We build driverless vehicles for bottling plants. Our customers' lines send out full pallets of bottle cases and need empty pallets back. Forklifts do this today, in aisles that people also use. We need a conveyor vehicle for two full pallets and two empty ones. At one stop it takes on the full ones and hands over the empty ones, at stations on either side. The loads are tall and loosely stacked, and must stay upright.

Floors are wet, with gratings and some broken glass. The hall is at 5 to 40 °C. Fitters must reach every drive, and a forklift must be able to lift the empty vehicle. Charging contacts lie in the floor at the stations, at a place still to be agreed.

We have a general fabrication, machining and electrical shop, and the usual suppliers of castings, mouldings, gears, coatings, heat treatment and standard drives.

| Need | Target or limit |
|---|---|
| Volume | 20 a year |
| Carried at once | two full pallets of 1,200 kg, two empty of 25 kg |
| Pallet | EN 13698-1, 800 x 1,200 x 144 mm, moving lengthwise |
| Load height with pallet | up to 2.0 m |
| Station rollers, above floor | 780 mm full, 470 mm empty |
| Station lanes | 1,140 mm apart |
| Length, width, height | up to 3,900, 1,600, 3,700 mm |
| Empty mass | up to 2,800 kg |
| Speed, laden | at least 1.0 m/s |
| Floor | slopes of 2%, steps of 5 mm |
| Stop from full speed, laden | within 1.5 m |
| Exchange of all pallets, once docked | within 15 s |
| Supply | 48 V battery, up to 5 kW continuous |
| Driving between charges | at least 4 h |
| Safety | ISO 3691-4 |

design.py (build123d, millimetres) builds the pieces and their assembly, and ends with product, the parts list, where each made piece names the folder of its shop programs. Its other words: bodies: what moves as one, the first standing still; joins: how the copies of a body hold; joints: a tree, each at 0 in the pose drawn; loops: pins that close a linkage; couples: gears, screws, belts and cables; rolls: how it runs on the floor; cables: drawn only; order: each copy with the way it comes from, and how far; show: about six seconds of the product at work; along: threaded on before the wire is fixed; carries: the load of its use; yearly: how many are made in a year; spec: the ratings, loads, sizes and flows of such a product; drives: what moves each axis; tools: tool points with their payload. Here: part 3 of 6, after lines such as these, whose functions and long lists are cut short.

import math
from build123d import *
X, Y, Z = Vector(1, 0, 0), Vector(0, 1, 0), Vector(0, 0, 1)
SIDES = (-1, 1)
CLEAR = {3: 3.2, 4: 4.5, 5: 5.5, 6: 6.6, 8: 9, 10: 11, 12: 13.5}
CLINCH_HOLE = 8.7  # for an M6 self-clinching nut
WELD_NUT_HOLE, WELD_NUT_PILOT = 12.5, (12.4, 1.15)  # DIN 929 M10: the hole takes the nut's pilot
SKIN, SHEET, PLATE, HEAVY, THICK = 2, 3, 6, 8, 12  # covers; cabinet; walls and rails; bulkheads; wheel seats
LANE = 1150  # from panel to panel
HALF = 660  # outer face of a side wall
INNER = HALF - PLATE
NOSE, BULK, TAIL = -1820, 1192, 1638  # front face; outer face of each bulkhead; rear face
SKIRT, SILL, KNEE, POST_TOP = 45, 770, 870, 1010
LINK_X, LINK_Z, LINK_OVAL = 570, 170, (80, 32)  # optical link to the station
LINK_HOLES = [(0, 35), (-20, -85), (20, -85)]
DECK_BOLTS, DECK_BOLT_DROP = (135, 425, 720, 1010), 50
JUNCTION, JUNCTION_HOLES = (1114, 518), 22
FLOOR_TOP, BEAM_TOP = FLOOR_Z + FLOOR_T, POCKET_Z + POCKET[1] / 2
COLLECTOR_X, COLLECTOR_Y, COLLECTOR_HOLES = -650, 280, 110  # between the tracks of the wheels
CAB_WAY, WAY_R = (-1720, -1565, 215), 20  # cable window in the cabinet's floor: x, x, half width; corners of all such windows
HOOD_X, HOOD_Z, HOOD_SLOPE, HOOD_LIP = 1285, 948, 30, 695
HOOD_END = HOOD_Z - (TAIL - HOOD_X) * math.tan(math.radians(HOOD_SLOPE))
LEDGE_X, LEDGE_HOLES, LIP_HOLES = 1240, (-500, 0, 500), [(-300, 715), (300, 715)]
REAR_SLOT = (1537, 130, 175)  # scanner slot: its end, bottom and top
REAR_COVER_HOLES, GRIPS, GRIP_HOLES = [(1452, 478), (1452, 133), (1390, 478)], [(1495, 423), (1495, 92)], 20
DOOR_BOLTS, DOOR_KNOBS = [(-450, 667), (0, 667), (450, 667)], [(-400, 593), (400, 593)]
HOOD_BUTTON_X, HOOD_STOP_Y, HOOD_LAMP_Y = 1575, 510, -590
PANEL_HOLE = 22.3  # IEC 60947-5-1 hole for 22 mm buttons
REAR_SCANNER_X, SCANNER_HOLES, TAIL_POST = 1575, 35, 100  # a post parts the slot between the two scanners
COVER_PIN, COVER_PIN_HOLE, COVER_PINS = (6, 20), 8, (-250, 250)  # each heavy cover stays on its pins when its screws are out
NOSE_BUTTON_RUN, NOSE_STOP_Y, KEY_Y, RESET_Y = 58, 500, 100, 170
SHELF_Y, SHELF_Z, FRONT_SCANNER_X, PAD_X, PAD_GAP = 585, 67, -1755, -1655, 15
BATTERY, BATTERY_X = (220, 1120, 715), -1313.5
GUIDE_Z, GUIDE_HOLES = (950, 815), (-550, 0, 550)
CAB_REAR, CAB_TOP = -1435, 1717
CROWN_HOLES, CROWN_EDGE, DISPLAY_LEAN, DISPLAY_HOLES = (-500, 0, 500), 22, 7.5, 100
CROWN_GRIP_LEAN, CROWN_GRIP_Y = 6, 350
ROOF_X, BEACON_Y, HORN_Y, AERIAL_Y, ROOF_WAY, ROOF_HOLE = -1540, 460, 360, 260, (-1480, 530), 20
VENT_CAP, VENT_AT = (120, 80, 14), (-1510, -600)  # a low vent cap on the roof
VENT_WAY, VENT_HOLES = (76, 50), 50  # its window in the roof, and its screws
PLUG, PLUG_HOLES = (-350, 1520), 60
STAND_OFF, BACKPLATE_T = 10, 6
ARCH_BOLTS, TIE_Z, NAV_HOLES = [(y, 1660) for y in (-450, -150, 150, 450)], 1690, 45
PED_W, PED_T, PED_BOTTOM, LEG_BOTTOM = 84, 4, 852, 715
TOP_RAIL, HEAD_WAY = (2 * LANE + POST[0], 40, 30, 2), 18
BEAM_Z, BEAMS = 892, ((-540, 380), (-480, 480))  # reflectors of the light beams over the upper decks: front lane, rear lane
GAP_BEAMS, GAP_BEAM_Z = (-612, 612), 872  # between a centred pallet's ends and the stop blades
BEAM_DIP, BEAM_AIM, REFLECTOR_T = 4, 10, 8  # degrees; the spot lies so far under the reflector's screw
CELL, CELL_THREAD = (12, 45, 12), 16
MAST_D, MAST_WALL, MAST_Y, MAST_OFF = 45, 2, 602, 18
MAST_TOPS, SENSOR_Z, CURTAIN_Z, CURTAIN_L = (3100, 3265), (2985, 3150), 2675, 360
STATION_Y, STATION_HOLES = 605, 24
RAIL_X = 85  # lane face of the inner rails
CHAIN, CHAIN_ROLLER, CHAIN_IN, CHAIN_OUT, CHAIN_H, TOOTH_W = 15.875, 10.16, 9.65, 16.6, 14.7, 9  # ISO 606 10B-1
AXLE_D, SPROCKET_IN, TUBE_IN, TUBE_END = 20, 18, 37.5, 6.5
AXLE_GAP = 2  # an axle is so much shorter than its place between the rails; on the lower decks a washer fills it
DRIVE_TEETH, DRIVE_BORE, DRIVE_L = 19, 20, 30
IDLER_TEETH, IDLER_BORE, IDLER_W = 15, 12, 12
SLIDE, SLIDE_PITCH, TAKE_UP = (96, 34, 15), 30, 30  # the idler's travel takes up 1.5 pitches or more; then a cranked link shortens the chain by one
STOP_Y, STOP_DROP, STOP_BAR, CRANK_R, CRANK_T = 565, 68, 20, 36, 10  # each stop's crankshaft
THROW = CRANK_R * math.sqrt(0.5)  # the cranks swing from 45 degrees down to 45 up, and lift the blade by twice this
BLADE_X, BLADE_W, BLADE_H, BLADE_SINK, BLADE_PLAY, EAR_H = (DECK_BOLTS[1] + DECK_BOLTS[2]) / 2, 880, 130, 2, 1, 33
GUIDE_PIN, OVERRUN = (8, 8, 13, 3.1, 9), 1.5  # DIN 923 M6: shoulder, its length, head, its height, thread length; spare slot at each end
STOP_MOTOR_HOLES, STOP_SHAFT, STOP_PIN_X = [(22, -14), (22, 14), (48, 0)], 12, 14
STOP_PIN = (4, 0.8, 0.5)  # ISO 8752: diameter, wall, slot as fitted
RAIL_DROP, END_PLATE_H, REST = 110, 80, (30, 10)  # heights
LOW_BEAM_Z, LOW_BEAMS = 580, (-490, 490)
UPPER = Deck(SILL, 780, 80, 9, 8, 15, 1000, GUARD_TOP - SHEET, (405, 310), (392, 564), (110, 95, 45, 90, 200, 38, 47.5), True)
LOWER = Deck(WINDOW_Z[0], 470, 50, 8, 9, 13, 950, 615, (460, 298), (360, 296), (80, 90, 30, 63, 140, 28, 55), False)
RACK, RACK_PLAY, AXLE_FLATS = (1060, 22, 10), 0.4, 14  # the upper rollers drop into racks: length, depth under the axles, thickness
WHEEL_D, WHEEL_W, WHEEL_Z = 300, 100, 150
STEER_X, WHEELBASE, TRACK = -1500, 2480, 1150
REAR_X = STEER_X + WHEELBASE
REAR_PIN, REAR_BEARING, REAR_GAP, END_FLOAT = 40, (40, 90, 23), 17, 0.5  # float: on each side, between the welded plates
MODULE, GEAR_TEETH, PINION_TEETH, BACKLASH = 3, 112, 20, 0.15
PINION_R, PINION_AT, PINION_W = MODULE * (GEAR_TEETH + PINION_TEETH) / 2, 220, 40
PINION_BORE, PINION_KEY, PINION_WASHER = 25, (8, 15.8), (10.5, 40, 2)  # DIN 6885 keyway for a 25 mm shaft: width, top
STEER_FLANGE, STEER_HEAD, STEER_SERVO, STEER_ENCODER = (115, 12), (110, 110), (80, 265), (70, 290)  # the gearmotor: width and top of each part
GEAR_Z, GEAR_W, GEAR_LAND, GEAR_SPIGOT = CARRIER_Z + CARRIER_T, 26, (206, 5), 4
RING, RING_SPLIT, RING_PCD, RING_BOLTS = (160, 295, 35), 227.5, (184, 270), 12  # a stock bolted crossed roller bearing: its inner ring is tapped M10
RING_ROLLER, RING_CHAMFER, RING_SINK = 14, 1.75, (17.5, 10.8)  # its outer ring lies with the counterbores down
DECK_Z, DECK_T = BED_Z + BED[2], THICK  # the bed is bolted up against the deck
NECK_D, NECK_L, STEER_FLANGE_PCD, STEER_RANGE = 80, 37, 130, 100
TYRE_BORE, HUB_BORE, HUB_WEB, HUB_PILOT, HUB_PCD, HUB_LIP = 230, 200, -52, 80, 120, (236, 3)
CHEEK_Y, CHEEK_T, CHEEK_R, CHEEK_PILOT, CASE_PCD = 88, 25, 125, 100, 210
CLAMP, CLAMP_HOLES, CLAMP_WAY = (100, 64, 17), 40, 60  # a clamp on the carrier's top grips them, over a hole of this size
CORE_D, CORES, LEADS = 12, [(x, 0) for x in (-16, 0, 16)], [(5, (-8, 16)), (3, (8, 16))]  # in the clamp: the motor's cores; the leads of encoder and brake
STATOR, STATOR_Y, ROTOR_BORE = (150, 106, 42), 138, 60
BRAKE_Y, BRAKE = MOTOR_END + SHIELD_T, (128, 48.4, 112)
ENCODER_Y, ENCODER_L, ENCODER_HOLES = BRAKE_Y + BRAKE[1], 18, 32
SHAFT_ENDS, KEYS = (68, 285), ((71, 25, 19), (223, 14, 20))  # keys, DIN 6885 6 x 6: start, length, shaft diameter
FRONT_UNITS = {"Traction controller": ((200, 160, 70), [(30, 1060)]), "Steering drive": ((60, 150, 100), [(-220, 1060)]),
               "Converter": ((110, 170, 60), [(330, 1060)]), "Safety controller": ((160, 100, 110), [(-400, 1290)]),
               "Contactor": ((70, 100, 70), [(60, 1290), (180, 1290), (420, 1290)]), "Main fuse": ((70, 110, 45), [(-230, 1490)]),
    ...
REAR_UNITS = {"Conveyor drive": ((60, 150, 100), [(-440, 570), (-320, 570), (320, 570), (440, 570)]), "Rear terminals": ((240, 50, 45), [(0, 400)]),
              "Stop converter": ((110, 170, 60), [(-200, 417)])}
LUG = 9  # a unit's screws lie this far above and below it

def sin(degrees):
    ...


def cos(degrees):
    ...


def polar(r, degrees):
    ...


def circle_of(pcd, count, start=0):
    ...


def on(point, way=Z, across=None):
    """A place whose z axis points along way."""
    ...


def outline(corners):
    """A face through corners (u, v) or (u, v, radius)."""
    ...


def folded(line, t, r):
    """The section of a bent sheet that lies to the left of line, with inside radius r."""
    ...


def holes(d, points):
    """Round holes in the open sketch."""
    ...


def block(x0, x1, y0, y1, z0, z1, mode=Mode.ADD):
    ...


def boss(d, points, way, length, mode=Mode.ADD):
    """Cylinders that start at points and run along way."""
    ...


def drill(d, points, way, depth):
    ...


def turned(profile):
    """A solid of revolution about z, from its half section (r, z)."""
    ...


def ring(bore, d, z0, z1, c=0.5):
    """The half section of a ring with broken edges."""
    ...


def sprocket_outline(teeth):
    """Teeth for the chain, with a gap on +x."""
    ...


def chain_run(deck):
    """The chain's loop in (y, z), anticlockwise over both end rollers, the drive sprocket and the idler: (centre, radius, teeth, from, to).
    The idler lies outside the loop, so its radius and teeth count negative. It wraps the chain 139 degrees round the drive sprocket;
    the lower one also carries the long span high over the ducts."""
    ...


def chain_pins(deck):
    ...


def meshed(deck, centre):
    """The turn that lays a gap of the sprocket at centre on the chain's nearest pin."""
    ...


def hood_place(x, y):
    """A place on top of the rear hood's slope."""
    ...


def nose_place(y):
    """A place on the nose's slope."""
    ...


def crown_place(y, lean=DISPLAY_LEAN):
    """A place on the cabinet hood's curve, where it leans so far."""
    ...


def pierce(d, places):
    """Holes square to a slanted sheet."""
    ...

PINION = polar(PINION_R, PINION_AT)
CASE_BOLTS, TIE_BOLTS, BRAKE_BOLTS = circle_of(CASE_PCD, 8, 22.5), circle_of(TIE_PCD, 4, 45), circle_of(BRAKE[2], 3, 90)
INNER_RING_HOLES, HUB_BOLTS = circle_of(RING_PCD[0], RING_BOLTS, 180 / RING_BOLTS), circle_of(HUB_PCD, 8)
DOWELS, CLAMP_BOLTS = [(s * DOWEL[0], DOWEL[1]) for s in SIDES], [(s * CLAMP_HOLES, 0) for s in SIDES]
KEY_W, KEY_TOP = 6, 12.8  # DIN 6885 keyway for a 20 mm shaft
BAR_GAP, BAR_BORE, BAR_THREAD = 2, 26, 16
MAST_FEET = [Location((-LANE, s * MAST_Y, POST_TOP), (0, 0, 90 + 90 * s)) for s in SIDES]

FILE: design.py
def make_rear_hood():
    with BuildPart() as hood:
        with BuildSketch(Plane.XZ):
            add(folded([(BULK + 1, HOOD_Z), (HOOD_X, HOOD_Z), (TAIL, HOOD_END), (TAIL, HOOD_LIP)], SKIN, SKIN))
        extrude(amount=HALF + SKIN, both=True)
        drill(CLEAR[6], [(LEDGE_X, y, HOOD_Z) for y in LEDGE_HOLES], Z, SKIN)
        drill(CLEAR[6], [(TAIL, y, z) for y, z in LIP_HOLES], X, SKIN)
        pierce(PANEL_HOLE, [hood_place(HOOD_BUTTON_X, y) for y in (HOOD_LAMP_Y, -HOOD_STOP_Y, 0, HOOD_STOP_Y)])
    return hood.part


def make_rear_door():
    side = HALF + SKIN
    with BuildPart() as door:
        with BuildSketch(Plane.YZ):
            add(outline([(-side, REAR_SLOT[2], 3), (side, REAR_SLOT[2], 3), (side, HOOD_LIP - 3, 3), (-side, HOOD_LIP - 3, 3)]))
            holes(CLEAR[10], DOOR_BOLTS + DOOR_KNOBS)
        extrude(amount=SKIN)
    return door.part


# ======== Bought parts

def make_screw(name):
    """A standard screw by its name, with the underside of its head, or the top of a countersunk or headless one, on z = 0."""
    kind, size = name.split()
    d, length = (int(v) for v in size[1:].split("x"))
    shank = [(0, -length), (d / 2 - 0.5, -length), (d / 2, 0.5 - length)]
    key = {3: 2.5, 4: 3, 5: 4, 6: 5, 8: 6, 10: 8, 12: 10}[d]
    with BuildPart() as screw:
        if kind == "ISO4017":
            flats, top = {8: (13, 5.3), 10: (16, 6.4), 12: (18, 7.5)}[d]
            add(turned([*shank, (d / 2, 0), (0, 0)]))
            with BuildSketch():
                RegularPolygon(flats / 2, 6, major_radius=False)
            extrude(amount=top)
        else:
            if kind == "ISO4762":
                r, top = {3: 5.5, 4: 7, 5: 8.5, 6: 10, 8: 13, 10: 16, 12: 18}[d] / 2, d
                head = [(d / 2, 0), (r, 0), (r, top), (0, top)]
            elif kind == "ISO7380":
                r, top, key = {4: 7.6, 5: 9.5, 6: 10.5, 8: 14, 10: 17.5}[d] / 2, 0.55 * d, 0.62 * d
                head = [(d / 2, 0), (r, 0), (r, 0.15 * top), (0.85 * r, 0.55 * top), (0.48 * r, top), (0, top)]
            elif kind == "ISO10642":
                top, key, head = 0, 0.6 * d, [(d / 2, -0.62 * d), (1.12 * d, 0), (0, 0)]
            else:
                top, key, head = 0, d / 2, [(d / 2, 0), (0, 0)]
            add(turned(shank + head))
            with BuildSketch(Plane.XY.offset(top)):
                RegularPolygon(key / 2, 6, major_radius=False)
            extrude(amount=-0.4 * d, mode=Mode.SUBTRACT)
    return screw.part


def sleeve(bore, d, z0, z1):
    return turned([(bore / 2, z0), (d / 2, z0), (d / 2, z1), (bore / 2, z1)])


def make_inner_ring(bore, d, w):
    return sleeve(bore, bore + 0.32 * (d - bore), 0, w)


def make_outer_ring(bore, d, w):
    return sleeve(bore + 0.32 * (d - bore) + 0.6, d, 0, w)


def make_tread(bore, w):
    return turned([(bore / 2, -w / 2), (WHEEL_D / 2, -w / 2, 6), (WHEEL_D / 2, w / 2, 6), (bore / 2, w / 2)])


def make_wheel_core():
    w, seat = WHEEL_W / 2, REAR_BEARING[1] / 2
    half = [(38, w - REAR_BEARING[2]), (seat, w - REAR_BEARING[2]), (seat, w), (60, w), (64, 11, 8), (110, 11, 8), (114, w), (125, w)]
    return turned(half + [(r, -z, *rest) for r, z, *rest in half[::-1]])


def make_slewing_inner_ring():
    r = RING_SPLIT / 2 - 0.05
    with BuildPart() as inner:
        add(turned([(RING[0] / 2, 0), (r, 0), (r, 10), (r + 7, 17.5), (r, 25), (r, RING[2]), (RING[0] / 2, RING[2])]))
        chamfer(inner.edges().filter_by(GeomType.CIRCLE).group_by(SortBy.RADIUS)[0], RING_CHAMFER)
        drill(10, [(x, y, 0) for x, y in INNER_RING_HOLES], Z, RING[2])
    return inner.part


OUTER_RING_BOLTS = circle_of(RING_PCD[1], RING_BOLTS, 180 / RING_BOLTS)


def make_slewing_outer_ring():
    r = RING_SPLIT / 2
    with BuildPart() as outer:
        add(turned([(r, 0), (RING[1] / 2, 0), (RING[1] / 2, RING[2]), (r, RING[2]), (r, 25), (r + 7, 17.5), (r, 10)]))
        chamfer(outer.edges().filter_by(GeomType.CIRCLE).group_by(SortBy.RADIUS)[-1], RING_CHAMFER)
        for d, depth in ((CLEAR[10], RING[2]), RING_SINK):
            drill(d, [(x, y, 0) for x, y in OUTER_RING_BOLTS], Z, depth)
    return outer.part


def keyed_end(z0, z1, width=KEY_W, top=KEY_TOP):
    """The key in a gearmotor's shaft, for a keyway of this width and top."""
    block(0, top - 0.3, 0.01 - width / 2, width / 2 - 0.01, z0, z1)  # h9


def make_steering_gearmotor_case():
    """Flange on z = 0; the bearing neck reaches down through the bed."""
    side, top = STEER_SERVO
    with BuildPart() as case:
        with BuildSketch():
            RectangleRounded(STEER_FLANGE[0], STEER_FLANGE[0], 8)
            holes(CLEAR[8], circle_of(STEER_FLANGE_PCD, 4, 45))
        extrude(amount=STEER_FLANGE[1])
        boss(NECK_D - 0.03, [(0, 0, 0)], -Z, NECK_L)  # g6
        for d, height in (STEER_HEAD, STEER_ENCODER):
            boss(d, [(0, 0, 0)], Z, height)
        with BuildSketch():
            RectangleRounded(side, side, 8)
        extrude(amount=top)
        block(-side / 2 - 18, -side / 2, -14, 14, top - 45, top - 10)  # socket
        add(turned([(0, -NECK_L), (17.55, -NECK_L), (17.55, -10), (30.05, -10), (30.05, 20), (0, 20)]), mode=Mode.SUBTRACT)
    return case.part


PINION_Z = GEAR_Z + 1


def make_steering_gearmotor_shaft():
    low, r = PINION_Z - DECK_Z, PINION_BORE / 2 - 0.01
    with BuildPart() as shaft:
        add(turned([(0, low + 0.5), (r, low + 0.5), (r, low + PINION_W), (17.5, low + PINION_W), (17.5, -9.95), (30, -9.95), (30, 19.95), (0, 19.95)]))
        keyed_end(low + 2, low + PINION_W - 2, *PINION_KEY)
        drill(10, [(0, 0, low)], Z, 22)
    return shaft.part


def make_wheel_gearbox_case():
    with BuildPart() as case:
        add(turned([(70.05, -42), (95, -42), (95, 74), (118, 74), (118, CHEEK_Y), (49.97, CHEEK_Y), (49.97, CHEEK_Y + 10), (20.05, CHEEK_Y + 10),
                    (20.05, 64), (80.05, 64), (80.05, -30), (70.05, -30)]))
        drill(12, [(x, y, 74) for x, y in CASE_BOLTS], Z, CHEEK_Y - 74)
    return case.part


def make_wheel_gearbox_output():
    with BuildPart() as output:
        add(turned([(0, HUB_WEB - 8), (39.97, HUB_WEB - 8), (39.97, HUB_WEB), (80, HUB_WEB), (80, -42.1), (70, -42.1), (70, -29.95), (80, -29.95), (80, 63.95),
                    (24.05, 63.95), (24.05, 20), (0, 20)]))
        drill(12, [(x, y, HUB_WEB) for x, y in HUB_BOLTS], Z, 22)
    return output.part


def make_wheel_gearbox_input():
    with BuildPart() as sun:
        add(turned([(0, 20.05), (24, 20.05), (24, 63.9), (20, 63.9), (20, 100), (9.5, 100), (9.5, SHAFT_ENDS[0] - 2), (0, SHAFT_ENDS[0] - 2)]))
        block(0, KEY_TOP - 0.5, -KEY_W / 2, KEY_W / 2, SHAFT_ENDS[0] - 2, 100, Mode.SUBTRACT)
    return sun.part


def make_stator():
    a, b, end = STATOR[1] / 2, STATOR[0] / 2, STATOR_Y + STATOR[2]
    return turned([(a, STATOR_Y), (b, STATOR_Y), (b, end - 6), (b - 5, end - 6), (b - 5, end, 3), (a + 2, end, 3), (a + 2, end - 6), (a, end - 6)])


def make_key(length):
    with BuildPart() as key:
        with BuildSketch(Plane.YZ):
            with Locations((0, length / 2)):
                SlotOverall(length, KEY_W, rotation=90)
        extrude(amount=KEY_W)
    return key.part


def make_brake_body():
    with BuildPart() as body:
        add(sleeve(35, BRAKE[0], 9, BRAKE[1]))
        boss(10, [(x, y, 0) for x, y in BRAKE_BOLTS], Z, 9)
        drill(6.4, [(x, y, 0) for x, y in BRAKE_BOLTS], Z, BRAKE[1])
        drill(4, [(s * ENCODER_HOLES, 0, BRAKE[1]) for s in SIDES], -Z, 10)
    return body.part


def make_brake_disc():
    with BuildPart() as disc:
        add(turned([(10, 0), (17, 0), (17, 0.1), (50, 0.1), (50, 8.9), (17, 8.9), (17, 20), (10, 20)]))
        block(0, KEY_TOP, -KEY_W / 2, KEY_W / 2, 0, 20, Mode.SUBTRACT)
    return disc.part


def make_encoder_case():
    with BuildPart() as case:
        with BuildSketch():
            SlotCenterToCenter(2 * ENCODER_HOLES, 14)
            holes(CLEAR[4], [(s * ENCODER_HOLES, 0) for s in SIDES])
        extrude(amount=2)
        boss(50, [(0, 0, 0)], Z, ENCODER_L)
        drill(20.1, [(0, 0, 0)], Z, ENCODER_L)
    return case.part


def make_grommet(hole, t):
    """The sheet lies under z = 0."""
    r = hole / 2
    return turned([(r - 2.2, -t - 2), (r + 2, -t - 2), (r + 2, -t), (r, -t), (r, 0), (r + 2, 0), (r + 2, 2), (r - 2.2, 2)])


def make_edge_grommet(w, h, t):
    """For a window in a plate that lies under z = 0."""
    with BuildPart() as grommet:
        for grow, z0, z1, mode in ((2, -t - 2, -t, Mode.ADD), (0, -t, 0, Mode.ADD), (2, 0, 2, Mode.ADD), (-2.2, -t - 2, 2, Mode.SUBTRACT)):
            with BuildSketch(Plane.XY.offset(z0)):
                RectangleRounded(w + 2 * grow, h + 2 * grow, WAY_R + grow)
            extrude(amount=z1 - z0, mode=mode)
    return grommet.part


def make_nut(d, flats, height):
    with BuildPart() as nut:
        with BuildSketch():
            RegularPolygon(flats / 2, 6, major_radius=False)
            holes(d, [(0, 0)])
        extrude(amount=height)
    return nut.part


def make_weld_nut():
    with BuildPart() as nut:
        add(make_nut(10, 17, 8))
        add(sleeve(10, WELD_NUT_PILOT[0], -WELD_NUT_PILOT[1], 0))
    return nut.part


def make_clinch_nut():
    return turned([(3, -0.9), (CLINCH_HOLE / 2, -0.9), (CLINCH_HOLE / 2, 0), (5.5, 0), (5.5, 4), (3, 4)])


def make_guide_pin():
    """A screw whose shoulder stands on z = 0."""
    d, length, head, k, thread = GUIDE_PIN
    with BuildPart() as screw:
        add(turned([(0, -thread), (2.5, -thread), (3, 0.5 - thread), (3, -2), (2.2, -2), (2.2, 0), (d / 2, 0), (d / 2, length), (head / 2, length),
                    (head / 2, length + k, 1), (0, length + k)]))
        block(-head, head, -0.8, 0.8, length + k - 1.6, length + k, Mode.SUBTRACT)
    return screw.part


def make_gland():
    with BuildPart() as gland:
        add(turned([(7, -9), (10, -9), (10, 0), (11.5, 0), (11.5, 24, 4), (7, 24)]))
        with BuildSketch():
            RegularPolygon(12, 6, major_radius=False)
            holes(14, [(0, 0)])
        extrude(amount=6)
    return gland.part


def make_cable_clamp():
    with BuildPart() as clamp:
        with BuildSketch():
            RectangleRounded(*CLAMP[:2], 8)
            holes(CLEAR[5], CLAMP_BOLTS)
            holes(CORE_D, CORES)
            for d, spot in LEADS:
                holes(d, [spot])
        extrude(amount=CLAMP[2])
    return clamp.part


def make_photocell():
    """The M18 bush has its collar on z = 0. The barrel is locked in it, and looks along +z, dipped toward +x."""
    d, length, nose = CELL
    way = Vector(sin(BEAM_DIP), 0, cos(BEAM_DIP))
    with BuildPart() as sensor:
        boss(18, [(0, 0, 0)], -Z, CELL_THREAD)
        with BuildSketch():
            RegularPolygon(12, 6, major_radius=False, rotation=30)
        extrude(amount=4)
        boss(20, [(0, 0, 4)], Z, 3)  # lock ring of the ball seat
        boss(d, [way * nose], -way, length)
    return sensor.part


def make_limit_switch():
    return turned([(0, GEAR_Z + 3), (9, GEAR_Z + 3), (9, DECK_Z + 15), (5, DECK_Z + 18), (0, DECK_Z + 18)])


def roller_neck(deck):
    """How much further an axle with flats stands out of its roller than a tapped one."""
    return 6 if deck is UPPER else 0


def roller_bearings(deck):
    return 10 + roller_neck(deck), deck.length - 26 - roller_neck(deck)  # where the two 14 mm bearings begin


def make_roller_axle(deck):
    """Along z from the rail at the sprocket end, with the bearings' inner rings. The upper one ends in flats, the lower one is tapped."""
    start, length = AXLE_GAP / 2 if deck is UPPER else 0, deck.length - AXLE_GAP
    with BuildPart() as axle:
        boss(AXLE_D, [(0, 0, start)], Z, length)
        boss(28, [(0, 0, z) for z in roller_bearings(deck)], Z, 14)
        if deck is UPPER:
            for z in (start, start + length - RACK[2]):
                for s in SIDES:
                    block(-AXLE_D, AXLE_D, s * AXLE_FLATS / 2, s * AXLE_D, z, z + RACK[2], Mode.SUBTRACT)
        else:
            drill(10, [(0, 0, 0)], Z, 24)
            drill(10, [(0, 0, length)], -Z, 24)
    return axle.part


def make_roller_tube(deck):
    """Tube with its welded sprocket and pressed bearing housing."""
    r, end, (a, b) = deck.d / 2, deck.length - TUBE_END - roller_neck(deck), roller_bearings(deck)
    wall, hub = (3, 30) if deck is UPPER else (1.5, 24)
    with BuildPart() as roller:
        add(turned([(10.5, a - 3), (hub, a - 3), (hub, TUBE_IN), (r, TUBE_IN), (r, end), (10.5, end), (10.5, b + 14.1), (14.05, b + 14.1), (14.05, b - 4),
                    (r - wall, b - 4), (r - wall, TUBE_IN + 5), (14.05, TUBE_IN + 5), (14.05, a - 0.1), (10.5, a - 0.1)]))
        with BuildSketch(Plane.XY.offset(SPROCKET_IN - TOOTH_W / 2)):
            add(sprocket_outline(deck.teeth))
            holes(2 * hub - 2, [(0, 0)])
        extrude(amount=TOOTH_W)
    return roller.part


def make_drive_sprocket():
    with BuildPart() as sprocket:
        with BuildSketch():
            add(sprocket_outline(DRIVE_TEETH))
        extrude(amount=TOOTH_W / 2, both=True)
        boss(50, [(0, 0, -TOOTH_W / 2)], Z, DRIVE_L)
        drill(DRIVE_BORE, [(0, 0, -TOOTH_W)], Z, 2 * DRIVE_L)
        block(0, KEY_TOP, -KEY_W / 2, KEY_W / 2, -DRIVE_L, DRIVE_L, Mode.SUBTRACT)
    return sprocket.part


def idler_race(gap):
    """The inner ring of the idler's ball bearing, with its balls."""
    half = [(IDLER_BORE / 2 - gap, IDLER_W / 2), (9 + gap, IDLER_W / 2), (9 + gap, 2 + gap), (13 + gap, 2 + gap)]
    return turned(half + [(r, -z) for r, z in half[::-1]])


def make_idler_race():
    return idler_race(0)


def make_idler_sprocket():
    with BuildPart() as sprocket:
        with BuildSketch():
            add(sprocket_outline(IDLER_TEETH))
            holes(IDLER_BORE, [(0, 0)])
        extrude(amount=TOOTH_W / 2, both=True)
        add(idler_race(0.05), mode=Mode.SUBTRACT)
    return sprocket.part


def make_chain(deck):
    """Straight-plate roller chain, closed round its sprockets."""
    def loop(grow):
        run, edges = chain_run(deck), []
        for (c, r, _, start, end), (c2, r2, _, start2, _) in zip(run, run[1:] + run[:1]):
            arc = [c + Vector(*polar(r + grow, a)) for a in (start, (start + end) / 2, end)]
            edges += [Edge.make_three_point_arc(*arc), Edge.make_line(arc[2], c2 + Vector(*polar(r2 + grow, start2)))]
        return Wire(edges)
    plates = Face(loop(CHAIN_H / 2), [loop(-CHAIN_H / 2)])
    with BuildPart() as chain:
        with BuildSketch(Plane.YZ.offset(CHAIN_IN / 2), Plane.YZ.offset(-CHAIN_OUT / 2)):
            add(plates)
        extrude(amount=(CHAIN_OUT - CHAIN_IN) / 2)
        boss(CHAIN_ROLLER, [(-CHAIN_IN / 2, p.X, p.Y) for p in chain_pins(deck)], X, CHAIN_IN)
    return chain.part


def gearmotor_face(deck):
    return LOWER.outer if deck is UPPER else RAIL_X - PLATE


def sprocket_seat(deck):
    """How far from the gearmotor's face the drive sprocket begins."""
    return deck.chain_x - gearmotor_face(deck) + (TOOTH_W / 2 - DRIVE_L if deck is UPPER else -TOOTH_W / 2)


def make_gearmotor_case(deck):
    """Worm gearmotor: the shaft leaves its face at z = 0, the motor points toward -x."""
    side, depth, worm, d, length, bolts, back = deck.gearbox
    with BuildPart() as case:
        with BuildSketch():
            RectangleRounded(side, side, 8)
        extrude(amount=-depth)
        boss(0.6 * d, [(side / 2, worm, -back)], -X, side)
        boss(d, [(-side / 2, worm, -back)], -X, 0.78 * length)
        boss(0.85 * d, [(-side / 2, worm, -back)], -X, length)  # brake and Hall sensors
        drill(8, [(s * bolts, t * bolts, 0) for s in SIDES for t in SIDES], -Z, 16)
        add(turned([(0, -50), (22.05, -50), (22.05, -20), (14.05, -20), (14.05, 0), (0, 0)]), mode=Mode.SUBTRACT)
    return case.part


def make_gearmotor_shaft(deck):
    seat = sprocket_seat(deck)
    with BuildPart() as shaft:
        add(turned([(0, -49.95), (22, -49.95), (22, -20.05), (14, -20.05), (14, seat), (9.99, seat), (9.99, seat + DRIVE_L - 0.5), (0, seat + DRIVE_L - 0.5)]))
        keyed_end(seat + 3, seat + DRIVE_L - 3)
        drill(8, [(0, 0, seat + DRIVE_L)], -Z, 22)
    return shaft.part


def make_stop_motor_case():
    """Worm gearmotor: the shaft leaves its face at z = 0, the motor points toward +x."""
    with BuildPart() as case:
        with BuildSketch():
            add(outline([(-23, -23, 12), (60, -23, 3), (60, 23, 3), (-23, 23, 12)]))
        extrude(amount=-44)
        boss(42, [(60, 0, -22)], X, 85)
        drill(6, [(u, v, 0) for u, v in STOP_MOTOR_HOLES], -Z, 12)
        add(turned([(0, -30), (12.05, -30), (12.05, -16), (6.04, -16), (6.04, 0), (0, 0)]), mode=Mode.SUBTRACT)
    return case.part


def make_stop_motor_shaft():
    with BuildPart() as shaft:
        add(turned([(0, -29.95), (12, -29.95), (12, -16.05), (5.99, -16.05), (5.99, 30), (0, 30)]))
        drill(STOP_PIN[0], [(-STOP_SHAFT, 0, PLATE + BAR_GAP + STOP_PIN_X)], X, 2 * STOP_SHAFT)
    return shaft.part


def make_stop_pin():
    d, wall, slot = STOP_PIN
    with BuildPart() as pin:
        add(turned(ring(d - 2 * wall, d, -STOP_BAR, 0, 0.3)))
        block(-slot / 2, slot / 2, -d, 0, -STOP_BAR, 0, Mode.SUBTRACT)
    return pin.part


def make_cover_pin():
    r, length = COVER_PIN[0] / 2, COVER_PIN[1]
    return turned([(0, 0), (r + 0.75, 0), (r + 0.75, 1), (r, 1), (r, length - 0.6), (r - 0.6, length), (0, length)])


def make_stop_bush():
    return turned([(5.03, -6), (6, -6), (6, 0), (9, 0), (9, 1), (5.03, 1)])


def make_reflector(d):
    return turned([(2.25, 0), (d / 2, 0), (d / 2, REFLECTOR_T, 3), (2.25, REFLECTOR_T)])

def make_scanner_body():
    with BuildPart() as body:
        with BuildSketch():
            RectangleRounded(104, 104, 25)
        extrude(amount=66)
        drill(6, [(0, s * SCANNER_HOLES, 0) for s in SIDES], Z, 18)
    return body.part


def make_scanner_optics():
    return turned([(0, 66), (38, 66), (46, 106), (46, 114, 4), (0, 114)])


def make_nav_scanner_body():
    with BuildPart() as body:
        with BuildSketch():
            RectangleRounded(115, 120, 20)
        extrude(amount=125)
        drill(8, [(0, s * NAV_HOLES, 0) for s in SIDES], Z, 14)
    return body.part


def make_nav_scanner_optics():
    return turned([(0, 125), (50, 125), (45, 215, 10), (0, 215)])


def make_optical_link():
    with BuildPart() as link:
        block(-45, 45, -95, 45, -30, 0)
        with BuildSketch():
            SlotOverall(LINK_OVAL[0] - 4, LINK_OVAL[1] - 4)
        extrude(amount=PLATE - 2)
        drill(6, [(u, v, 0) for u, v in LINK_HOLES], -Z, 10)
    return link.part


def make_junction_box():
    with BuildPart() as box:
        with BuildSketch():
            RectangleRounded(66, 44, 5)
        extrude(amount=-30)
        drill(6, [(s * JUNCTION_HOLES, 0, 0) for s in SIDES], -Z, 10)
    return box.part


def make_collector_base():
    with BuildPart() as base:
        block(-COLLECTOR_HOLES - 15, COLLECTOR_HOLES + 15, -60, 60, -10, 0)
        block(-90, 90, -60, 60, -28, 0)
        drill(CLEAR[6], [(s * COLLECTOR_HOLES, 0, 0) for s in SIDES], -Z, 10)
    return base.part


def make_collector_shoe():
    with BuildPart() as shoe:
        with BuildSketch(Plane.XZ):
            add(outline([(-80, -28), (80, -28), (60, -45, 10), (-60, -45, 10)]))
        extrude(amount=18, both=True)
    return shoe.part


def make_battery_tray():
    w, length, h = BATTERY
    with BuildPart() as tray:
        Box(w, length, h, align=(Align.CENTER, Align.CENTER, Align.MIN))
        fillet(tray.edges().filter_by(Axis.Z), 8)
        block(5 - w / 2, w / 2 - 5, 8 - length / 2, length / 2 - 8, 5, h, Mode.SUBTRACT)
        with BuildSketch(Plane.XZ):
            with Locations((25, h - 35)):
                SlotOverall(115, 32)  # lifting eye
            with Locations((28 - w / 2, h - 16)):
                Circle(6)  # for a lid's hinge pin
        extrude(amount=length, both=True, mode=Mode.SUBTRACT)
    return tray.part


CELL_TOP = BATTERY[2] - 25


def make_battery_cells():
    w, length = BATTERY[0] / 2 - 5, BATTERY[1] / 2 - 8
    with BuildPart() as cells:
        block(-w, w, -length, length, 5, CELL_TOP)
        boss(30, [(s * w / 2, (k - 5.5) * length / 6, CELL_TOP) for s in SIDES for k in range(12)], Z, 16)  # vent plugs of the 24 cells
    return cells.part


def make_battery_plug():
    with BuildPart() as plug:
        block(-PLUG_HOLES - 12, PLUG_HOLES + 12, -35, 35, 0, 6)
        block(-42, 42, -35, 45, 0, 55)
        drill(CLEAR[6], [(s * PLUG_HOLES, 0, 0) for s in SIDES], Z, 6)
    return plug.part


BARREL = 45  # depth of a panel device behind the panel's face


def panel_device(head):
    """A device for a 22 mm hole, with this half section in front of the panel."""
    return turned([(0, -BARREL), (10.5, -BARREL), (10.5, -13), (11, -13), (11, 0), *head])


def make_mushroom(z):
    return turned([(0, z), (20, z), (20, z + 19, 9), (0, z + 19)])


def make_push_button():
    return panel_device([(17, 0), (17, 10), (13, 10), (13, 15, 2), (0, 15)])


def make_release_button():
    return panel_device([(15, 0), (15, 8), (12, 8), (12, 10, 1), (0, 10)])


def make_pendant_socket():
    with BuildPart() as socket:
        add(panel_device([(15, 0), (15, 3), (12, 3), (12, 10), (9, 10), (9, 1), (0, 1)]))
        block(-1.5, 1.5, 7, 10, 1, 10)  # key
    return socket.part


def make_lamp():
    return panel_device([(15, 0), (15, 16, 8), (0, 16)])


def make_beacon():
    return panel_device([(36, 0), (36, 25), (33, 25), (31, 95, 18), (0, 95)])


def make_horn():
    return panel_device([(24, 0), (24, 22, 4), (0, 22)])


def make_aerial():
    return panel_device([(20, 0), (20, 12), (8, 25), (6, 160, 5), (0, 160)])


def make_roof_vent():
    """Air leaves by two slits in the side that faces the middle of the roof."""
    w, depth, h = VENT_CAP
    with BuildPart() as vent:
        with BuildSketch():
            RectangleRounded(w, depth, 6)
        extrude(amount=h)
        fillet(vent.edges().group_by(Axis.Z)[-1], 2)
        with BuildSketch():
            RectangleRounded(*VENT_WAY, 5)
        extrude(amount=h - SKIN, mode=Mode.SUBTRACT)
        for z in (3, 8):
            block(5 - VENT_WAY[0] / 2, VENT_WAY[0] / 2 - 5, 0, depth / 2, z, z + 3, Mode.SUBTRACT)
        drill(4, [(s * VENT_HOLES, 0, 0) for s in SIDES], Z, 8)
    return vent.part


def make_panel_nut():
    with BuildPart() as nut:
        with BuildSketch():
            RegularPolygon(13.5, 6, major_radius=False)
            holes(22, [(0, 0)])
        extrude(amount=-5)
    return nut.part


def make_display():
    with BuildPart() as display:
        with BuildSketch():
            RectangleRounded(240, 160, 10)
        extrude(amount=30)
        block(-95, 95, -58, 58, 28, 30, Mode.SUBTRACT)
        drill(5, [(s * DISPLAY_HOLES, 0, 0) for s in SIDES], Z, 10)
    return display.part


def make_station_base():
    with BuildPart() as base:
        with BuildSketch():
            RectangleRounded(82, 56, 6)
        extrude(amount=18)
        drill(5, [(s * STATION_HOLES, 0, 0) for s in SIDES], Z, 10)
    return base.part


def make_station_lens():
    with BuildPart() as lens:
        with BuildSketch(Plane.XY.offset(18)):
            RectangleRounded(80, 54, 8)
        extrude(amount=34)
        boss(24, [(0, 0, 52)], Z, 14)
    return lens.part


def make_marker():
    with BuildPart() as marker:
        with BuildSketch():
            RectangleRounded(120, 34, 6)
        extrude(amount=3)
    return marker.part


def make_grip():
    with BuildPart() as grip:
        with BuildSketch():
            RectangleRounded(40, 88, 6)
        extrude(amount=8)
        drill(4, [(0, s * GRIP_HOLES, 0) for s in SIDES], Z, 7)
    return grip.part


def make_grip_lever():
    with BuildPart() as lever:
        with BuildSketch(Plane.XY.offset(8)):
            RectangleRounded(24, 78, 5)
        extrude(amount=7)
    return lever.part


def make_mast_plug():
    return turned([(0, -14), (MAST_D / 2 - MAST_WALL, -14), (MAST_D / 2 - MAST_WALL, 0), (MAST_D / 2 + 1, 0), (MAST_D / 2 + 1, 8, 4), (0, 8)])


def make_rail_plug():
    _, w, h, wall = TOP_RAIL
    with BuildPart() as plug:
        with BuildSketch():
            RectangleRounded(w, h, wall + 2)
        extrude(amount=4)
        with BuildSketch():
            RectangleRounded(w - 2 * wall, h - 2 * wall, 2)
        extrude(amount=-12)
    return plug.part


CLIP_SCREW = (34, 8)  # a tube clip's screw: from the tube's axis, and from the slit


def tube_clip(z, h):
    """A slit collar round the mast, with its lugs toward +x."""
    boss(58, [(0, 0, z - h / 2)], Z, h)
    block(24, CLIP_SCREW[0] + 7, -CLIP_SCREW[1], CLIP_SCREW[1], z - h / 2, z + h / 2)
    drill(MAST_D, [(0, 0, z - 40)], Z, 80)
    block(0, 50, -1, 1, z - h, z + h, Mode.SUBTRACT)
    drill(CLEAR[5], [(CLIP_SCREW[0], 0, z)], Y, CLIP_SCREW[1])
    drill(5, [(CLIP_SCREW[0], 0, z)], -Y, CLIP_SCREW[1])


def make_mast_sensor():
    """Distance sensor on a tube clip; it stands toward -y, and its lens looks along +x."""
    with BuildPart() as sensor:
        block(-16, 16, -80, -26, -35, 35)
        boss(50, [(-22, -72, 0)], X, 44)
        drill(34, [(22, -72, 0)], -X, 3)
        tube_clip(0, 40)
    return sensor.part


def make_light_curtain():
    """Light grid on two tube clips; it stands and looks toward -x."""
    with BuildPart() as curtain:
        block(-60, -36, -14, 14, 0, CURTAIN_L)
        block(-60, -58, -8, 8, 16, CURTAIN_L - 16, Mode.SUBTRACT)  # lens strip
        for z in (0, CURTAIN_L):
            block(-62, 0, -17, 17, z - 10, z + 10)
            tube_clip(z, 20)
    return curtain.part


SOCKET_Z, SOCKET_H, SOCKET_DEPTH = 16, 20, 6  # a unit's socket strip, above its lower edge


def make_unit(name):
    """A cased unit on a backplate: lugs above and below, a keyed socket strip, and cooling ribs where it is tall."""
    w, h, d = {**FRONT_UNITS, **REAR_UNITS}[name][0]
    with BuildPart() as unit:
        with BuildSketch():
            RectangleRounded(w, h + 4 * LUG, 4)
            holes(CLEAR[4], [(0, s * (h / 2 + LUG)) for s in SIDES])
        extrude(amount=3)
        with BuildSketch():
            RectangleRounded(w, h, 4)
        extrude(amount=d)
        with BuildSketch(Plane.XY.offset(d)):
            if h >= 130:
                with Locations((0, h / 4)), GridLocations(12, 0, w // 12 - 1, 1):
                    Rectangle(6, h / 2)
            with Locations((0, SOCKET_Z - h / 2)):
                RectangleRounded(w - 6, SOCKET_H, 2)
            with Locations((w / 4, SOCKET_Z - h / 2 + SOCKET_H / 2)):
                Rectangle(4, 6)  # keyway
        extrude(amount=-SOCKET_DEPTH, mode=Mode.SUBTRACT)
    return unit.part


SHOULDER_SCREW_D = 10  # shoulder diameter, h8
SHOULDER_SCREW_L = 10  # shoulder length, +0.25 / 0
SHOULDER_SCREW_M = 8  # thread, major diameter
SHOULDER_SCREW_PITCH = 1.25  # thread pitch
SHOULDER_SCREW_B = 13  # thread length below the shoulder, neck included
SHOULDER_SCREW_NECK = 6.25  # neck diameter between thread and shoulder
SHOULDER_SCREW_NECKW = 2.8  # neck length, without thread
SHOULDER_SCREW_RELIEF = 2  # grinding relief under the head, where the shoulder doesn't guide
SHOULDER_SCREW_HEAD = 16  # head diameter
SHOULDER_SCREW_K = 7  # head height
SHOULDER_SCREW_HEX = 5  # hexagon socket, across flats
SHOULDER_SCREW_SOCKET = 4.2  # socket depth


def make_shoulder_screw_screw():
    down = (Align.CENTER, Align.CENTER, Align.MAX)
    with BuildPart() as screw:
        with Locations((0, 0, SHOULDER_SCREW_L + SHOULDER_SCREW_K)):
            Cylinder(SHOULDER_SCREW_HEAD / 2, SHOULDER_SCREW_K, align=down)
        chamfer(screw.edges().group_by(Axis.Z)[-1], 0.04 * SHOULDER_SCREW_HEAD)
        with BuildSketch(Plane.XY.offset(SHOULDER_SCREW_L + SHOULDER_SCREW_K)):
            RegularPolygon(SHOULDER_SCREW_HEX / 2, 6, major_radius=False)
        extrude(amount=-SHOULDER_SCREW_SOCKET, mode=Mode.SUBTRACT)
        with Locations((0, 0, SHOULDER_SCREW_L)):
            Cylinder(0.47 * SHOULDER_SCREW_D, SHOULDER_SCREW_RELIEF, align=down)
        with Locations((0, 0, SHOULDER_SCREW_L - SHOULDER_SCREW_RELIEF)):
            Cylinder(SHOULDER_SCREW_D / 2, SHOULDER_SCREW_L - SHOULDER_SCREW_RELIEF, align=down)  # the ground shoulder
        chamfer(screw.edges().group_by(Axis.Z)[0], 0.03 * SHOULDER_SCREW_D)
        Cylinder(SHOULDER_SCREW_NECK / 2, SHOULDER_SCREW_NECKW, align=down)
        with Locations((0, 0, -SHOULDER_SCREW_NECKW)):
            Cylinder(SHOULDER_SCREW_M / 2, SHOULDER_SCREW_B - SHOULDER_SCREW_NECKW, align=down)  # the thread, at its major diameter
        chamfer(screw.edges().group_by(Axis.Z)[0], 0.6 * SHOULDER_SCREW_PITCH)
    return screw.part


HEXAGON_STANDOFF_MALE_M = 3  # both threads, major diameter
HEXAGON_STANDOFF_MALE_PITCH = 0.5  # thread pitch
HEXAGON_STANDOFF_MALE_L = 10  # length of the hexagon, the height that it gives
HEXAGON_STANDOFF_MALE_STUD = 6  # stud length
HEXAGON_STANDOFF_MALE_AF = 5.5  # width across flats
HEXAGON_STANDOFF_MALE_DEPTH = 6  # female thread depth


def make_hexagon_standoff_male_standoff():
    up, down = (Align.CENTER, Align.CENTER, Align.MIN), (Align.CENTER, Align.CENTER, Align.MAX)
    with BuildPart() as standoff:
        Cylinder(0.59 * HEXAGON_STANDOFF_MALE_AF, HEXAGON_STANDOFF_MALE_L, align=up)
        chamfer(standoff.edges().filter_by(GeomType.CIRCLE), 0.08 * HEXAGON_STANDOFF_MALE_AF)  # turned ends, which cut the hexagon's corners
        with BuildSketch():
            RegularPolygon(HEXAGON_STANDOFF_MALE_AF / 2, 6, major_radius=False, rotation=30)
        extrude(amount=HEXAGON_STANDOFF_MALE_L, mode=Mode.INTERSECT)
        with Locations((0, 0, HEXAGON_STANDOFF_MALE_L)):
            Cylinder(HEXAGON_STANDOFF_MALE_M / 2, HEXAGON_STANDOFF_MALE_DEPTH, align=down, mode=Mode.SUBTRACT)  # female thread, at its major diameter
        Cylinder(HEXAGON_STANDOFF_MALE_M / 2 - 0.65 * HEXAGON_STANDOFF_MALE_PITCH, 1.5 * HEXAGON_STANDOFF_MALE_PITCH, align=down)  # undercut
        with Locations((0, 0, -1.5 * HEXAGON_STANDOFF_MALE_PITCH)):
            Cylinder(HEXAGON_STANDOFF_MALE_M / 2, HEXAGON_STANDOFF_MALE_STUD - 1.5 * HEXAGON_STANDOFF_MALE_PITCH, align=down)  # stud
        chamfer(standoff.edges().group_by(Axis.Z)[0], 0.6 * HEXAGON_STANDOFF_MALE_PITCH)
    return standoff.part


STAR_KNOB_D = 50  # diameter over the lobes
STAR_KNOB_H = 34  # height
STAR_KNOB_HUB = 18  # hub diameter
STAR_KNOB_HUB_H = 17  # hub's face to the lobes' underside
STAR_KNOB_THREAD = 10  # thread diameter
STAR_KNOB_PITCH = 1.5  # thread pitch
STAR_KNOB_INSERT = 11  # diameter of the steel moulded in
STAR_KNOB_STUD = 20  # stud length below the hub (0: threaded bush)
STAR_KNOB_BORE = 18  # thread depth of the bush (in a knob with a stud: depth of its anchor)


def make_star_knob_knob():
    with BuildPart() as knob:
        with BuildSketch(Plane.XY.offset(STAR_KNOB_HUB_H)) as star:
            Circle(STAR_KNOB_D / 2)
            with PolarLocations(STAR_KNOB_D * 0.56, 7):
                Circle(STAR_KNOB_D * 0.15, mode=Mode.SUBTRACT)
            fillet(star.vertices(), STAR_KNOB_D * 0.06)
        extrude(amount=STAR_KNOB_H - STAR_KNOB_HUB_H)
        with Locations((0, 0, STAR_KNOB_H - STAR_KNOB_D * 0.9)):
            Sphere(STAR_KNOB_D * 0.9, mode=Mode.INTERSECT)  # domed top
        fillet(knob.faces().sort_by(Axis.Z)[-1].edges(), STAR_KNOB_D * 0.03)
        Cylinder(STAR_KNOB_HUB / 2, STAR_KNOB_HUB_H, align=(Align.CENTER, Align.CENTER, Align.MIN))
        Cylinder(STAR_KNOB_INSERT / 2, STAR_KNOB_BORE + 1, align=(Align.CENTER, Align.CENTER, Align.MIN), mode=Mode.SUBTRACT)
    return knob.part


def make_star_knob_insert():
    with BuildPart() as insert:
        Cylinder(STAR_KNOB_INSERT / 2, STAR_KNOB_BORE + 1, align=(Align.CENTER, Align.CENTER, Align.MIN))
        if STAR_KNOB_STUD:
            Cylinder(STAR_KNOB_THREAD / 2, STAR_KNOB_STUD, align=(Align.CENTER, Align.CENTER, Align.MAX))
            chamfer(insert.edges().sort_by(Axis.Z)[0], STAR_KNOB_PITCH * 0.6)
        else:
            Cylinder(STAR_KNOB_THREAD / 2, STAR_KNOB_BORE, align=(Align.CENTER, Align.CENTER, Align.MIN), mode=Mode.SUBTRACT)
    return insert.part


EMERGENCY_STOP_D = 22  # threaded body in the hole
EMERGENCY_STOP_COLLAR = 29.5  # collar diameter
EMERGENCY_STOP_COLLAR_H = 11  # collar height
EMERGENCY_STOP_HEAD = 40  # mushroom head diameter
EMERGENCY_STOP_HEAD_H = 19  # head height
EMERGENCY_STOP_RISE = 39  # head's top above the panel, without a key
EMERGENCY_STOP_TRAVEL = 5  # travel to the latch
EMERGENCY_STOP_KEY_D = 0  # lock barrel in the head, 0 for twist release
EMERGENCY_STOP_PANEL = 2  # panel thickness that it is drawn for
EMERGENCY_STOP_MAX_PANEL = 5  # thickest panel
EMERGENCY_STOP_NUT = 29  # fixing ring diameter
EMERGENCY_STOP_NUT_H = 6  # fixing ring height
EMERGENCY_STOP_DEEP = 47  # depth behind the panel's front, without solder tabs
EMERGENCY_STOP_BLOCK_W = 10  # width of one contact block
EMERGENCY_STOP_BLOCK_L = 38  # length of the contact blocks
EMERGENCY_STOP_BLOCKS = 2  # contact blocks side by side
EMERGENCY_STOP_SCREW = 5.5  # head of a terminal screw, turned from behind (0: solder tabs)
EMERGENCY_STOP_TERM_W = 0  # solder tab's width (0: screw terminals)
EMERGENCY_STOP_TERM_T = 0  # solder tab's thickness
EMERGENCY_STOP_TERM_L = 0  # solder tab's length


def make_emergency_stop_body():
    with BuildPart() as body:
        Cylinder(EMERGENCY_STOP_COLLAR / 2, EMERGENCY_STOP_COLLAR_H, align=(Align.CENTER, Align.CENTER, Align.MIN))
        fillet(body.edges().group_by(Axis.Z)[-1], 1.2)
        Cylinder(EMERGENCY_STOP_D / 2, EMERGENCY_STOP_MAX_PANEL + EMERGENCY_STOP_NUT_H + 2, rotation=(180, 0, 0), align=(Align.CENTER, Align.CENTER, Align.MIN))
        with Locations((0, 0, EMERGENCY_STOP_COLLAR_H)):
            Cylinder(0.41 * EMERGENCY_STOP_D + 0.15, 2 * EMERGENCY_STOP_TRAVEL + 2, mode=Mode.SUBTRACT)  # the head's stem slides here
    return body.part


def make_emergency_stop_head():
    with BuildPart() as head:
        with Locations((0, 0, EMERGENCY_STOP_RISE - EMERGENCY_STOP_HEAD_H / 2)):
            Cylinder(EMERGENCY_STOP_HEAD / 2, EMERGENCY_STOP_HEAD_H)
        fillet(head.edges().group_by(Axis.Z)[-1], 0.5 * EMERGENCY_STOP_HEAD_H)
        fillet(head.edges().group_by(Axis.Z)[0], 1.5)
        with Locations((0, 0, EMERGENCY_STOP_COLLAR_H - 0.8)):
            Cylinder(0.41 * EMERGENCY_STOP_D, EMERGENCY_STOP_RISE - EMERGENCY_STOP_COLLAR_H - 2, align=(Align.CENTER, Align.CENTER, Align.MIN))
        if EMERGENCY_STOP_KEY_D:
            with Locations((0, 0, EMERGENCY_STOP_RISE - 1)):
                Cylinder(EMERGENCY_STOP_KEY_D / 2, 5, align=(Align.CENTER, Align.CENTER, Align.MIN))
            with Locations((0, 0, EMERGENCY_STOP_RISE + 4)):
                Box(2, 0.55 * EMERGENCY_STOP_KEY_D, 6, mode=Mode.SUBTRACT)  # keyway
        else:
            with BuildSketch(Plane.XY.offset(EMERGENCY_STOP_RISE)):  # arrows that show the way to turn
                for a in (0, 120, 240):
                    SlotArc(CenterArc((0, 0), 0.19 * EMERGENCY_STOP_HEAD, a, 60), 0.035 * EMERGENCY_STOP_HEAD)
                    with Locations(Location((0.19 * EMERGENCY_STOP_HEAD * math.cos(math.radians(a)), 0.19 * EMERGENCY_STOP_HEAD * math.sin(math.radians(a)), 0), (0, 0, a + 30))):
                        RegularPolygon(0.07 * EMERGENCY_STOP_HEAD, 3)
            extrude(amount=-0.7, mode=Mode.SUBTRACT)
    return head.part


def make_emergency_stop_nut():
    with BuildPart() as nut:
        with Locations((0, 0, -EMERGENCY_STOP_PANEL - EMERGENCY_STOP_NUT_H / 2)):
            Cylinder(EMERGENCY_STOP_NUT / 2, EMERGENCY_STOP_NUT_H)
            with PolarLocations(EMERGENCY_STOP_NUT / 2, 12):
                Cylinder(0.05 * EMERGENCY_STOP_NUT, EMERGENCY_STOP_NUT_H, mode=Mode.SUBTRACT)
            Cylinder(EMERGENCY_STOP_D / 2, EMERGENCY_STOP_NUT_H, mode=Mode.SUBTRACT)
    return nut.part


def make_emergency_stop_contacts():
    top = -EMERGENCY_STOP_MAX_PANEL - EMERGENCY_STOP_NUT_H - 2
    with BuildPart() as contacts:
        with Locations((0, 0, top - 3)):
            Box(EMERGENCY_STOP_COLLAR, EMERGENCY_STOP_COLLAR, 6)  # coupling on the body's end
        fillet(contacts.edges().filter_by(Axis.Z), 2)
        with Locations((0, 0, (top - 6 - EMERGENCY_STOP_DEEP) / 2)):
            with GridLocations(EMERGENCY_STOP_BLOCK_W, 0, EMERGENCY_STOP_BLOCKS, 1):
                Box(EMERGENCY_STOP_BLOCK_W - 0.3, EMERGENCY_STOP_BLOCK_L, EMERGENCY_STOP_DEEP + top - 6)
        if EMERGENCY_STOP_SCREW:
            with GridLocations(EMERGENCY_STOP_BLOCK_W, EMERGENCY_STOP_BLOCK_L, EMERGENCY_STOP_BLOCKS, 2):
                with Locations((0, 0, 8 - EMERGENCY_STOP_DEEP)):
                    Box(4.5, 12, 4.5, mode=Mode.SUBTRACT)  # the wire goes in at the block's end
            with GridLocations(EMERGENCY_STOP_BLOCK_W, EMERGENCY_STOP_BLOCK_L - 10, EMERGENCY_STOP_BLOCKS, 2):
                with Locations((0, 0, -EMERGENCY_STOP_DEEP)):
                    Cylinder(EMERGENCY_STOP_SCREW / 2 + 0.5, 6, mode=Mode.SUBTRACT)
                with Locations((0, 0, 2.2 - EMERGENCY_STOP_DEEP)):
                    Cylinder(EMERGENCY_STOP_SCREW / 2, 2.4)  # terminal screw, sunk
                with Locations((0, 0, 1 - EMERGENCY_STOP_DEEP)):
                    Box(EMERGENCY_STOP_SCREW, 1, 1.6, mode=Mode.SUBTRACT)
        else:
            with Locations((0, 0, -EMERGENCY_STOP_DEEP - EMERGENCY_STOP_TERM_L / 2)):
                with GridLocations(EMERGENCY_STOP_BLOCK_W, EMERGENCY_STOP_BLOCK_L - 1.6 * EMERGENCY_STOP_TERM_W, EMERGENCY_STOP_BLOCKS, 2):
                    Box(EMERGENCY_STOP_TERM_W, EMERGENCY_STOP_TERM_T, EMERGENCY_STOP_TERM_L)
    return contacts.part

# ======== Where each copy stands

HERE, HALF_TURN, FLIP = Location(), Rot(0, 0, 180), Rot(180, 0, 0)
LANES, PANELS, DECKS = (HALF_TURN, HERE), (-LANE, 0, LANE), (LOWER, UPPER)  # front before rear, lower before upper
AXLE, STEER = on((STEER_X, 0, WHEEL_Z), Y, X), Pos(STEER_X, 0, 0)
FRONT_FACE, REAR_FACE = CAB_REAR - SHEET - STAND_OFF - BACKPLATE_T, BULK + STAND_OFF + BACKPLATE_T  # of the backplates


def pair(y, t, x=0, z=0):
    """A plate of thickness t on each side of the vehicle, with its inner face at y."""
    return [Pos(x, -y, z), Pos(x, y + t, z)]


def outward(y, points):
    """Places on both sides of the vehicle that face outward, with their y axis up."""
    return [on((x, s * y, z), Y * s, X * -s) for s in SIDES for x, z in points]


def in_lanes(places):
    return [lane * at for lane in LANES for at in places]


def in_decks(places):
    return [at for deck in DECKS for at in in_lanes(places(deck))]


def along_axle(z, points=((0, 0),), turn=HERE):
    return [AXLE * Pos(x, y, z) * turn for x, y in points]


def upright(z, points, turn=HERE):
    return [Pos(x, y, z) * turn for x, y in points]


def steered(z, points=((0, 0),), turn=HERE):
    return [STEER * at for at in upright(z, points, turn)]


def front_wall(points, off=0):
    return [on((FRONT_FACE - off, y, z), -X, -Y) for y, z in points]


def rear_wall(points, off=0):
    return [on((REAR_FACE + off, y, z), X, Y) for y, z in points]


def rollers(deck):
    return [on((deck.outer, y, deck.z), -X, Z) if deck is UPPER else on((RAIL_X, y, deck.z), X, Z) for y in deck.ys]


def gearmotor(deck):
    return on((gearmotor_face(deck), *deck.drive), X, Y)


def drive_shaft(deck, z=0):
    return gearmotor(deck) * meshed(deck, deck.drive) * Pos(0, 0, z)


def idler(deck, x, hole=0, way=X):
    """A place on the idler's axis, or so many of its slide's holes beside it."""
    along = Y if deck is UPPER else Z
    return on(Vector(x, *deck.idler) + along * hole * SLIDE_PITCH, way, along)


def stops(deck, x, way=Z, across=X, lift=0):
    return [on((x, s * STOP_Y, deck.stop_z + lift), way, across) for s in SIDES]


CRANK_X = BLADE_W / 2 - PLATE - BLADE_PLAY  # a crank's outer face, from the blade's middle


def cranks(deck):
    return [on((BLADE_X + t * (CRANK_X - CRANK_T / 2), s * STOP_Y, deck.stop_z), Z, X * s) for s in SIDES for t in SIDES]


def crank_pins(deck):
    return [on((BLADE_X + t * CRANK_X, s * (STOP_Y + THROW), deck.stop_z - THROW), X * t) for s in SIDES for t in SIDES]


def mouths(z=0):
    """A place on the lane's middle for each of its two mouths, with its y axis toward that mouth."""
    return [on((BLADE_X, 0, z), Z, X * s) for s in SIDES]


def nuts(places, t):
    return [at * Pos(0, 0, -t) for at in places]


PINION_TURN = PINION_AT + 180 + (PINION_AT * GEAR_TEETH / 360 % 1 + 0.5) * 360 / PINION_TEETH
PINION_SHAFT = STEER * Pos(*PINION, 0) * Rot(0, 0, PINION_TURN)
REAR_WHEELS = [on((REAR_X, s * TRACK / 2, WHEEL_Z), Y * s, X * -s) for s in SIDES]
REAR_BEARINGS = [wheel * Pos(0, 0, z) for wheel in REAR_WHEELS for z in (-WHEEL_W / 2, WHEEL_W / 2 - REAR_BEARING[2])]
SCANNERS = [*[Pos(FRONT_SCANNER_X, s * SHELF_Y, SHELF_Z + THICK) for s in SIDES], *[Pos(REAR_SCANNER_X, s * SHELF_Y, FLOOR_TOP) for s in SIDES]]
LINKS = outward(INNER, [(s * LINK_X, LINK_Z) for s in SIDES])
RACKS = in_lanes([Pos(RAIL_X, 0, 0), Pos(UPPER.outer, 0, 0) * HALF_TURN])
MASTS = [foot * Pos(-MAST_OFF, 0, HEAVY) for foot in MAST_FEET]
STATIONS = upright(POST_TOP, [(0, s * STATION_Y) for s in SIDES])
REFLECTORS = [on((x + PED_W / 2, y, BEAM_Z), X) for x, beam in zip(PANELS, BEAMS) for y in beam]
LOW_REFLECTORS = in_lanes([on((LOWER.outer, y, LOW_BEAM_Z), -X) for y in LOW_BEAMS])
GAP_REFLECTORS = in_lanes([on((LOWER.outer, y, LOW_BEAM_Z), -X) for y in GAP_BEAMS]) + [on((x + PED_W / 2, y, GAP_BEAM_Z), X) for x in PANELS[:2] for y in GAP_BEAMS]
LEDGES = [(s * x, LOWER.sill - END_PLATE_H) for s in SIDES for x in DECK_BOLTS[::3]] + [(x, LEG_BOTTOM) for x in PANELS]
STOP_BUTTONS = [*[nose_place(s * NOSE_STOP_Y) for s in SIDES], *[hood_place(HOOD_BUTTON_X, s * HOOD_STOP_Y) for s in SIDES]]
ROOF_UNITS = upright(CAB_TOP, [(ROOF_X, y) for y in (BEACON_Y, HORN_Y, AERIAL_Y)])
GUIDES = [Pos(CAB_REAR, 0, GUIDE_Z[0]), Pos(-BULK, 0, GUIDE_Z[1]) * HALF_TURN]
GRIP_PLACES = outward(HALF + SKIN, GRIPS) + [crown_place(s * CROWN_GRIP_Y, CROWN_GRIP_LEAN) * Rot(0, 0, 90) for s in SIDES]
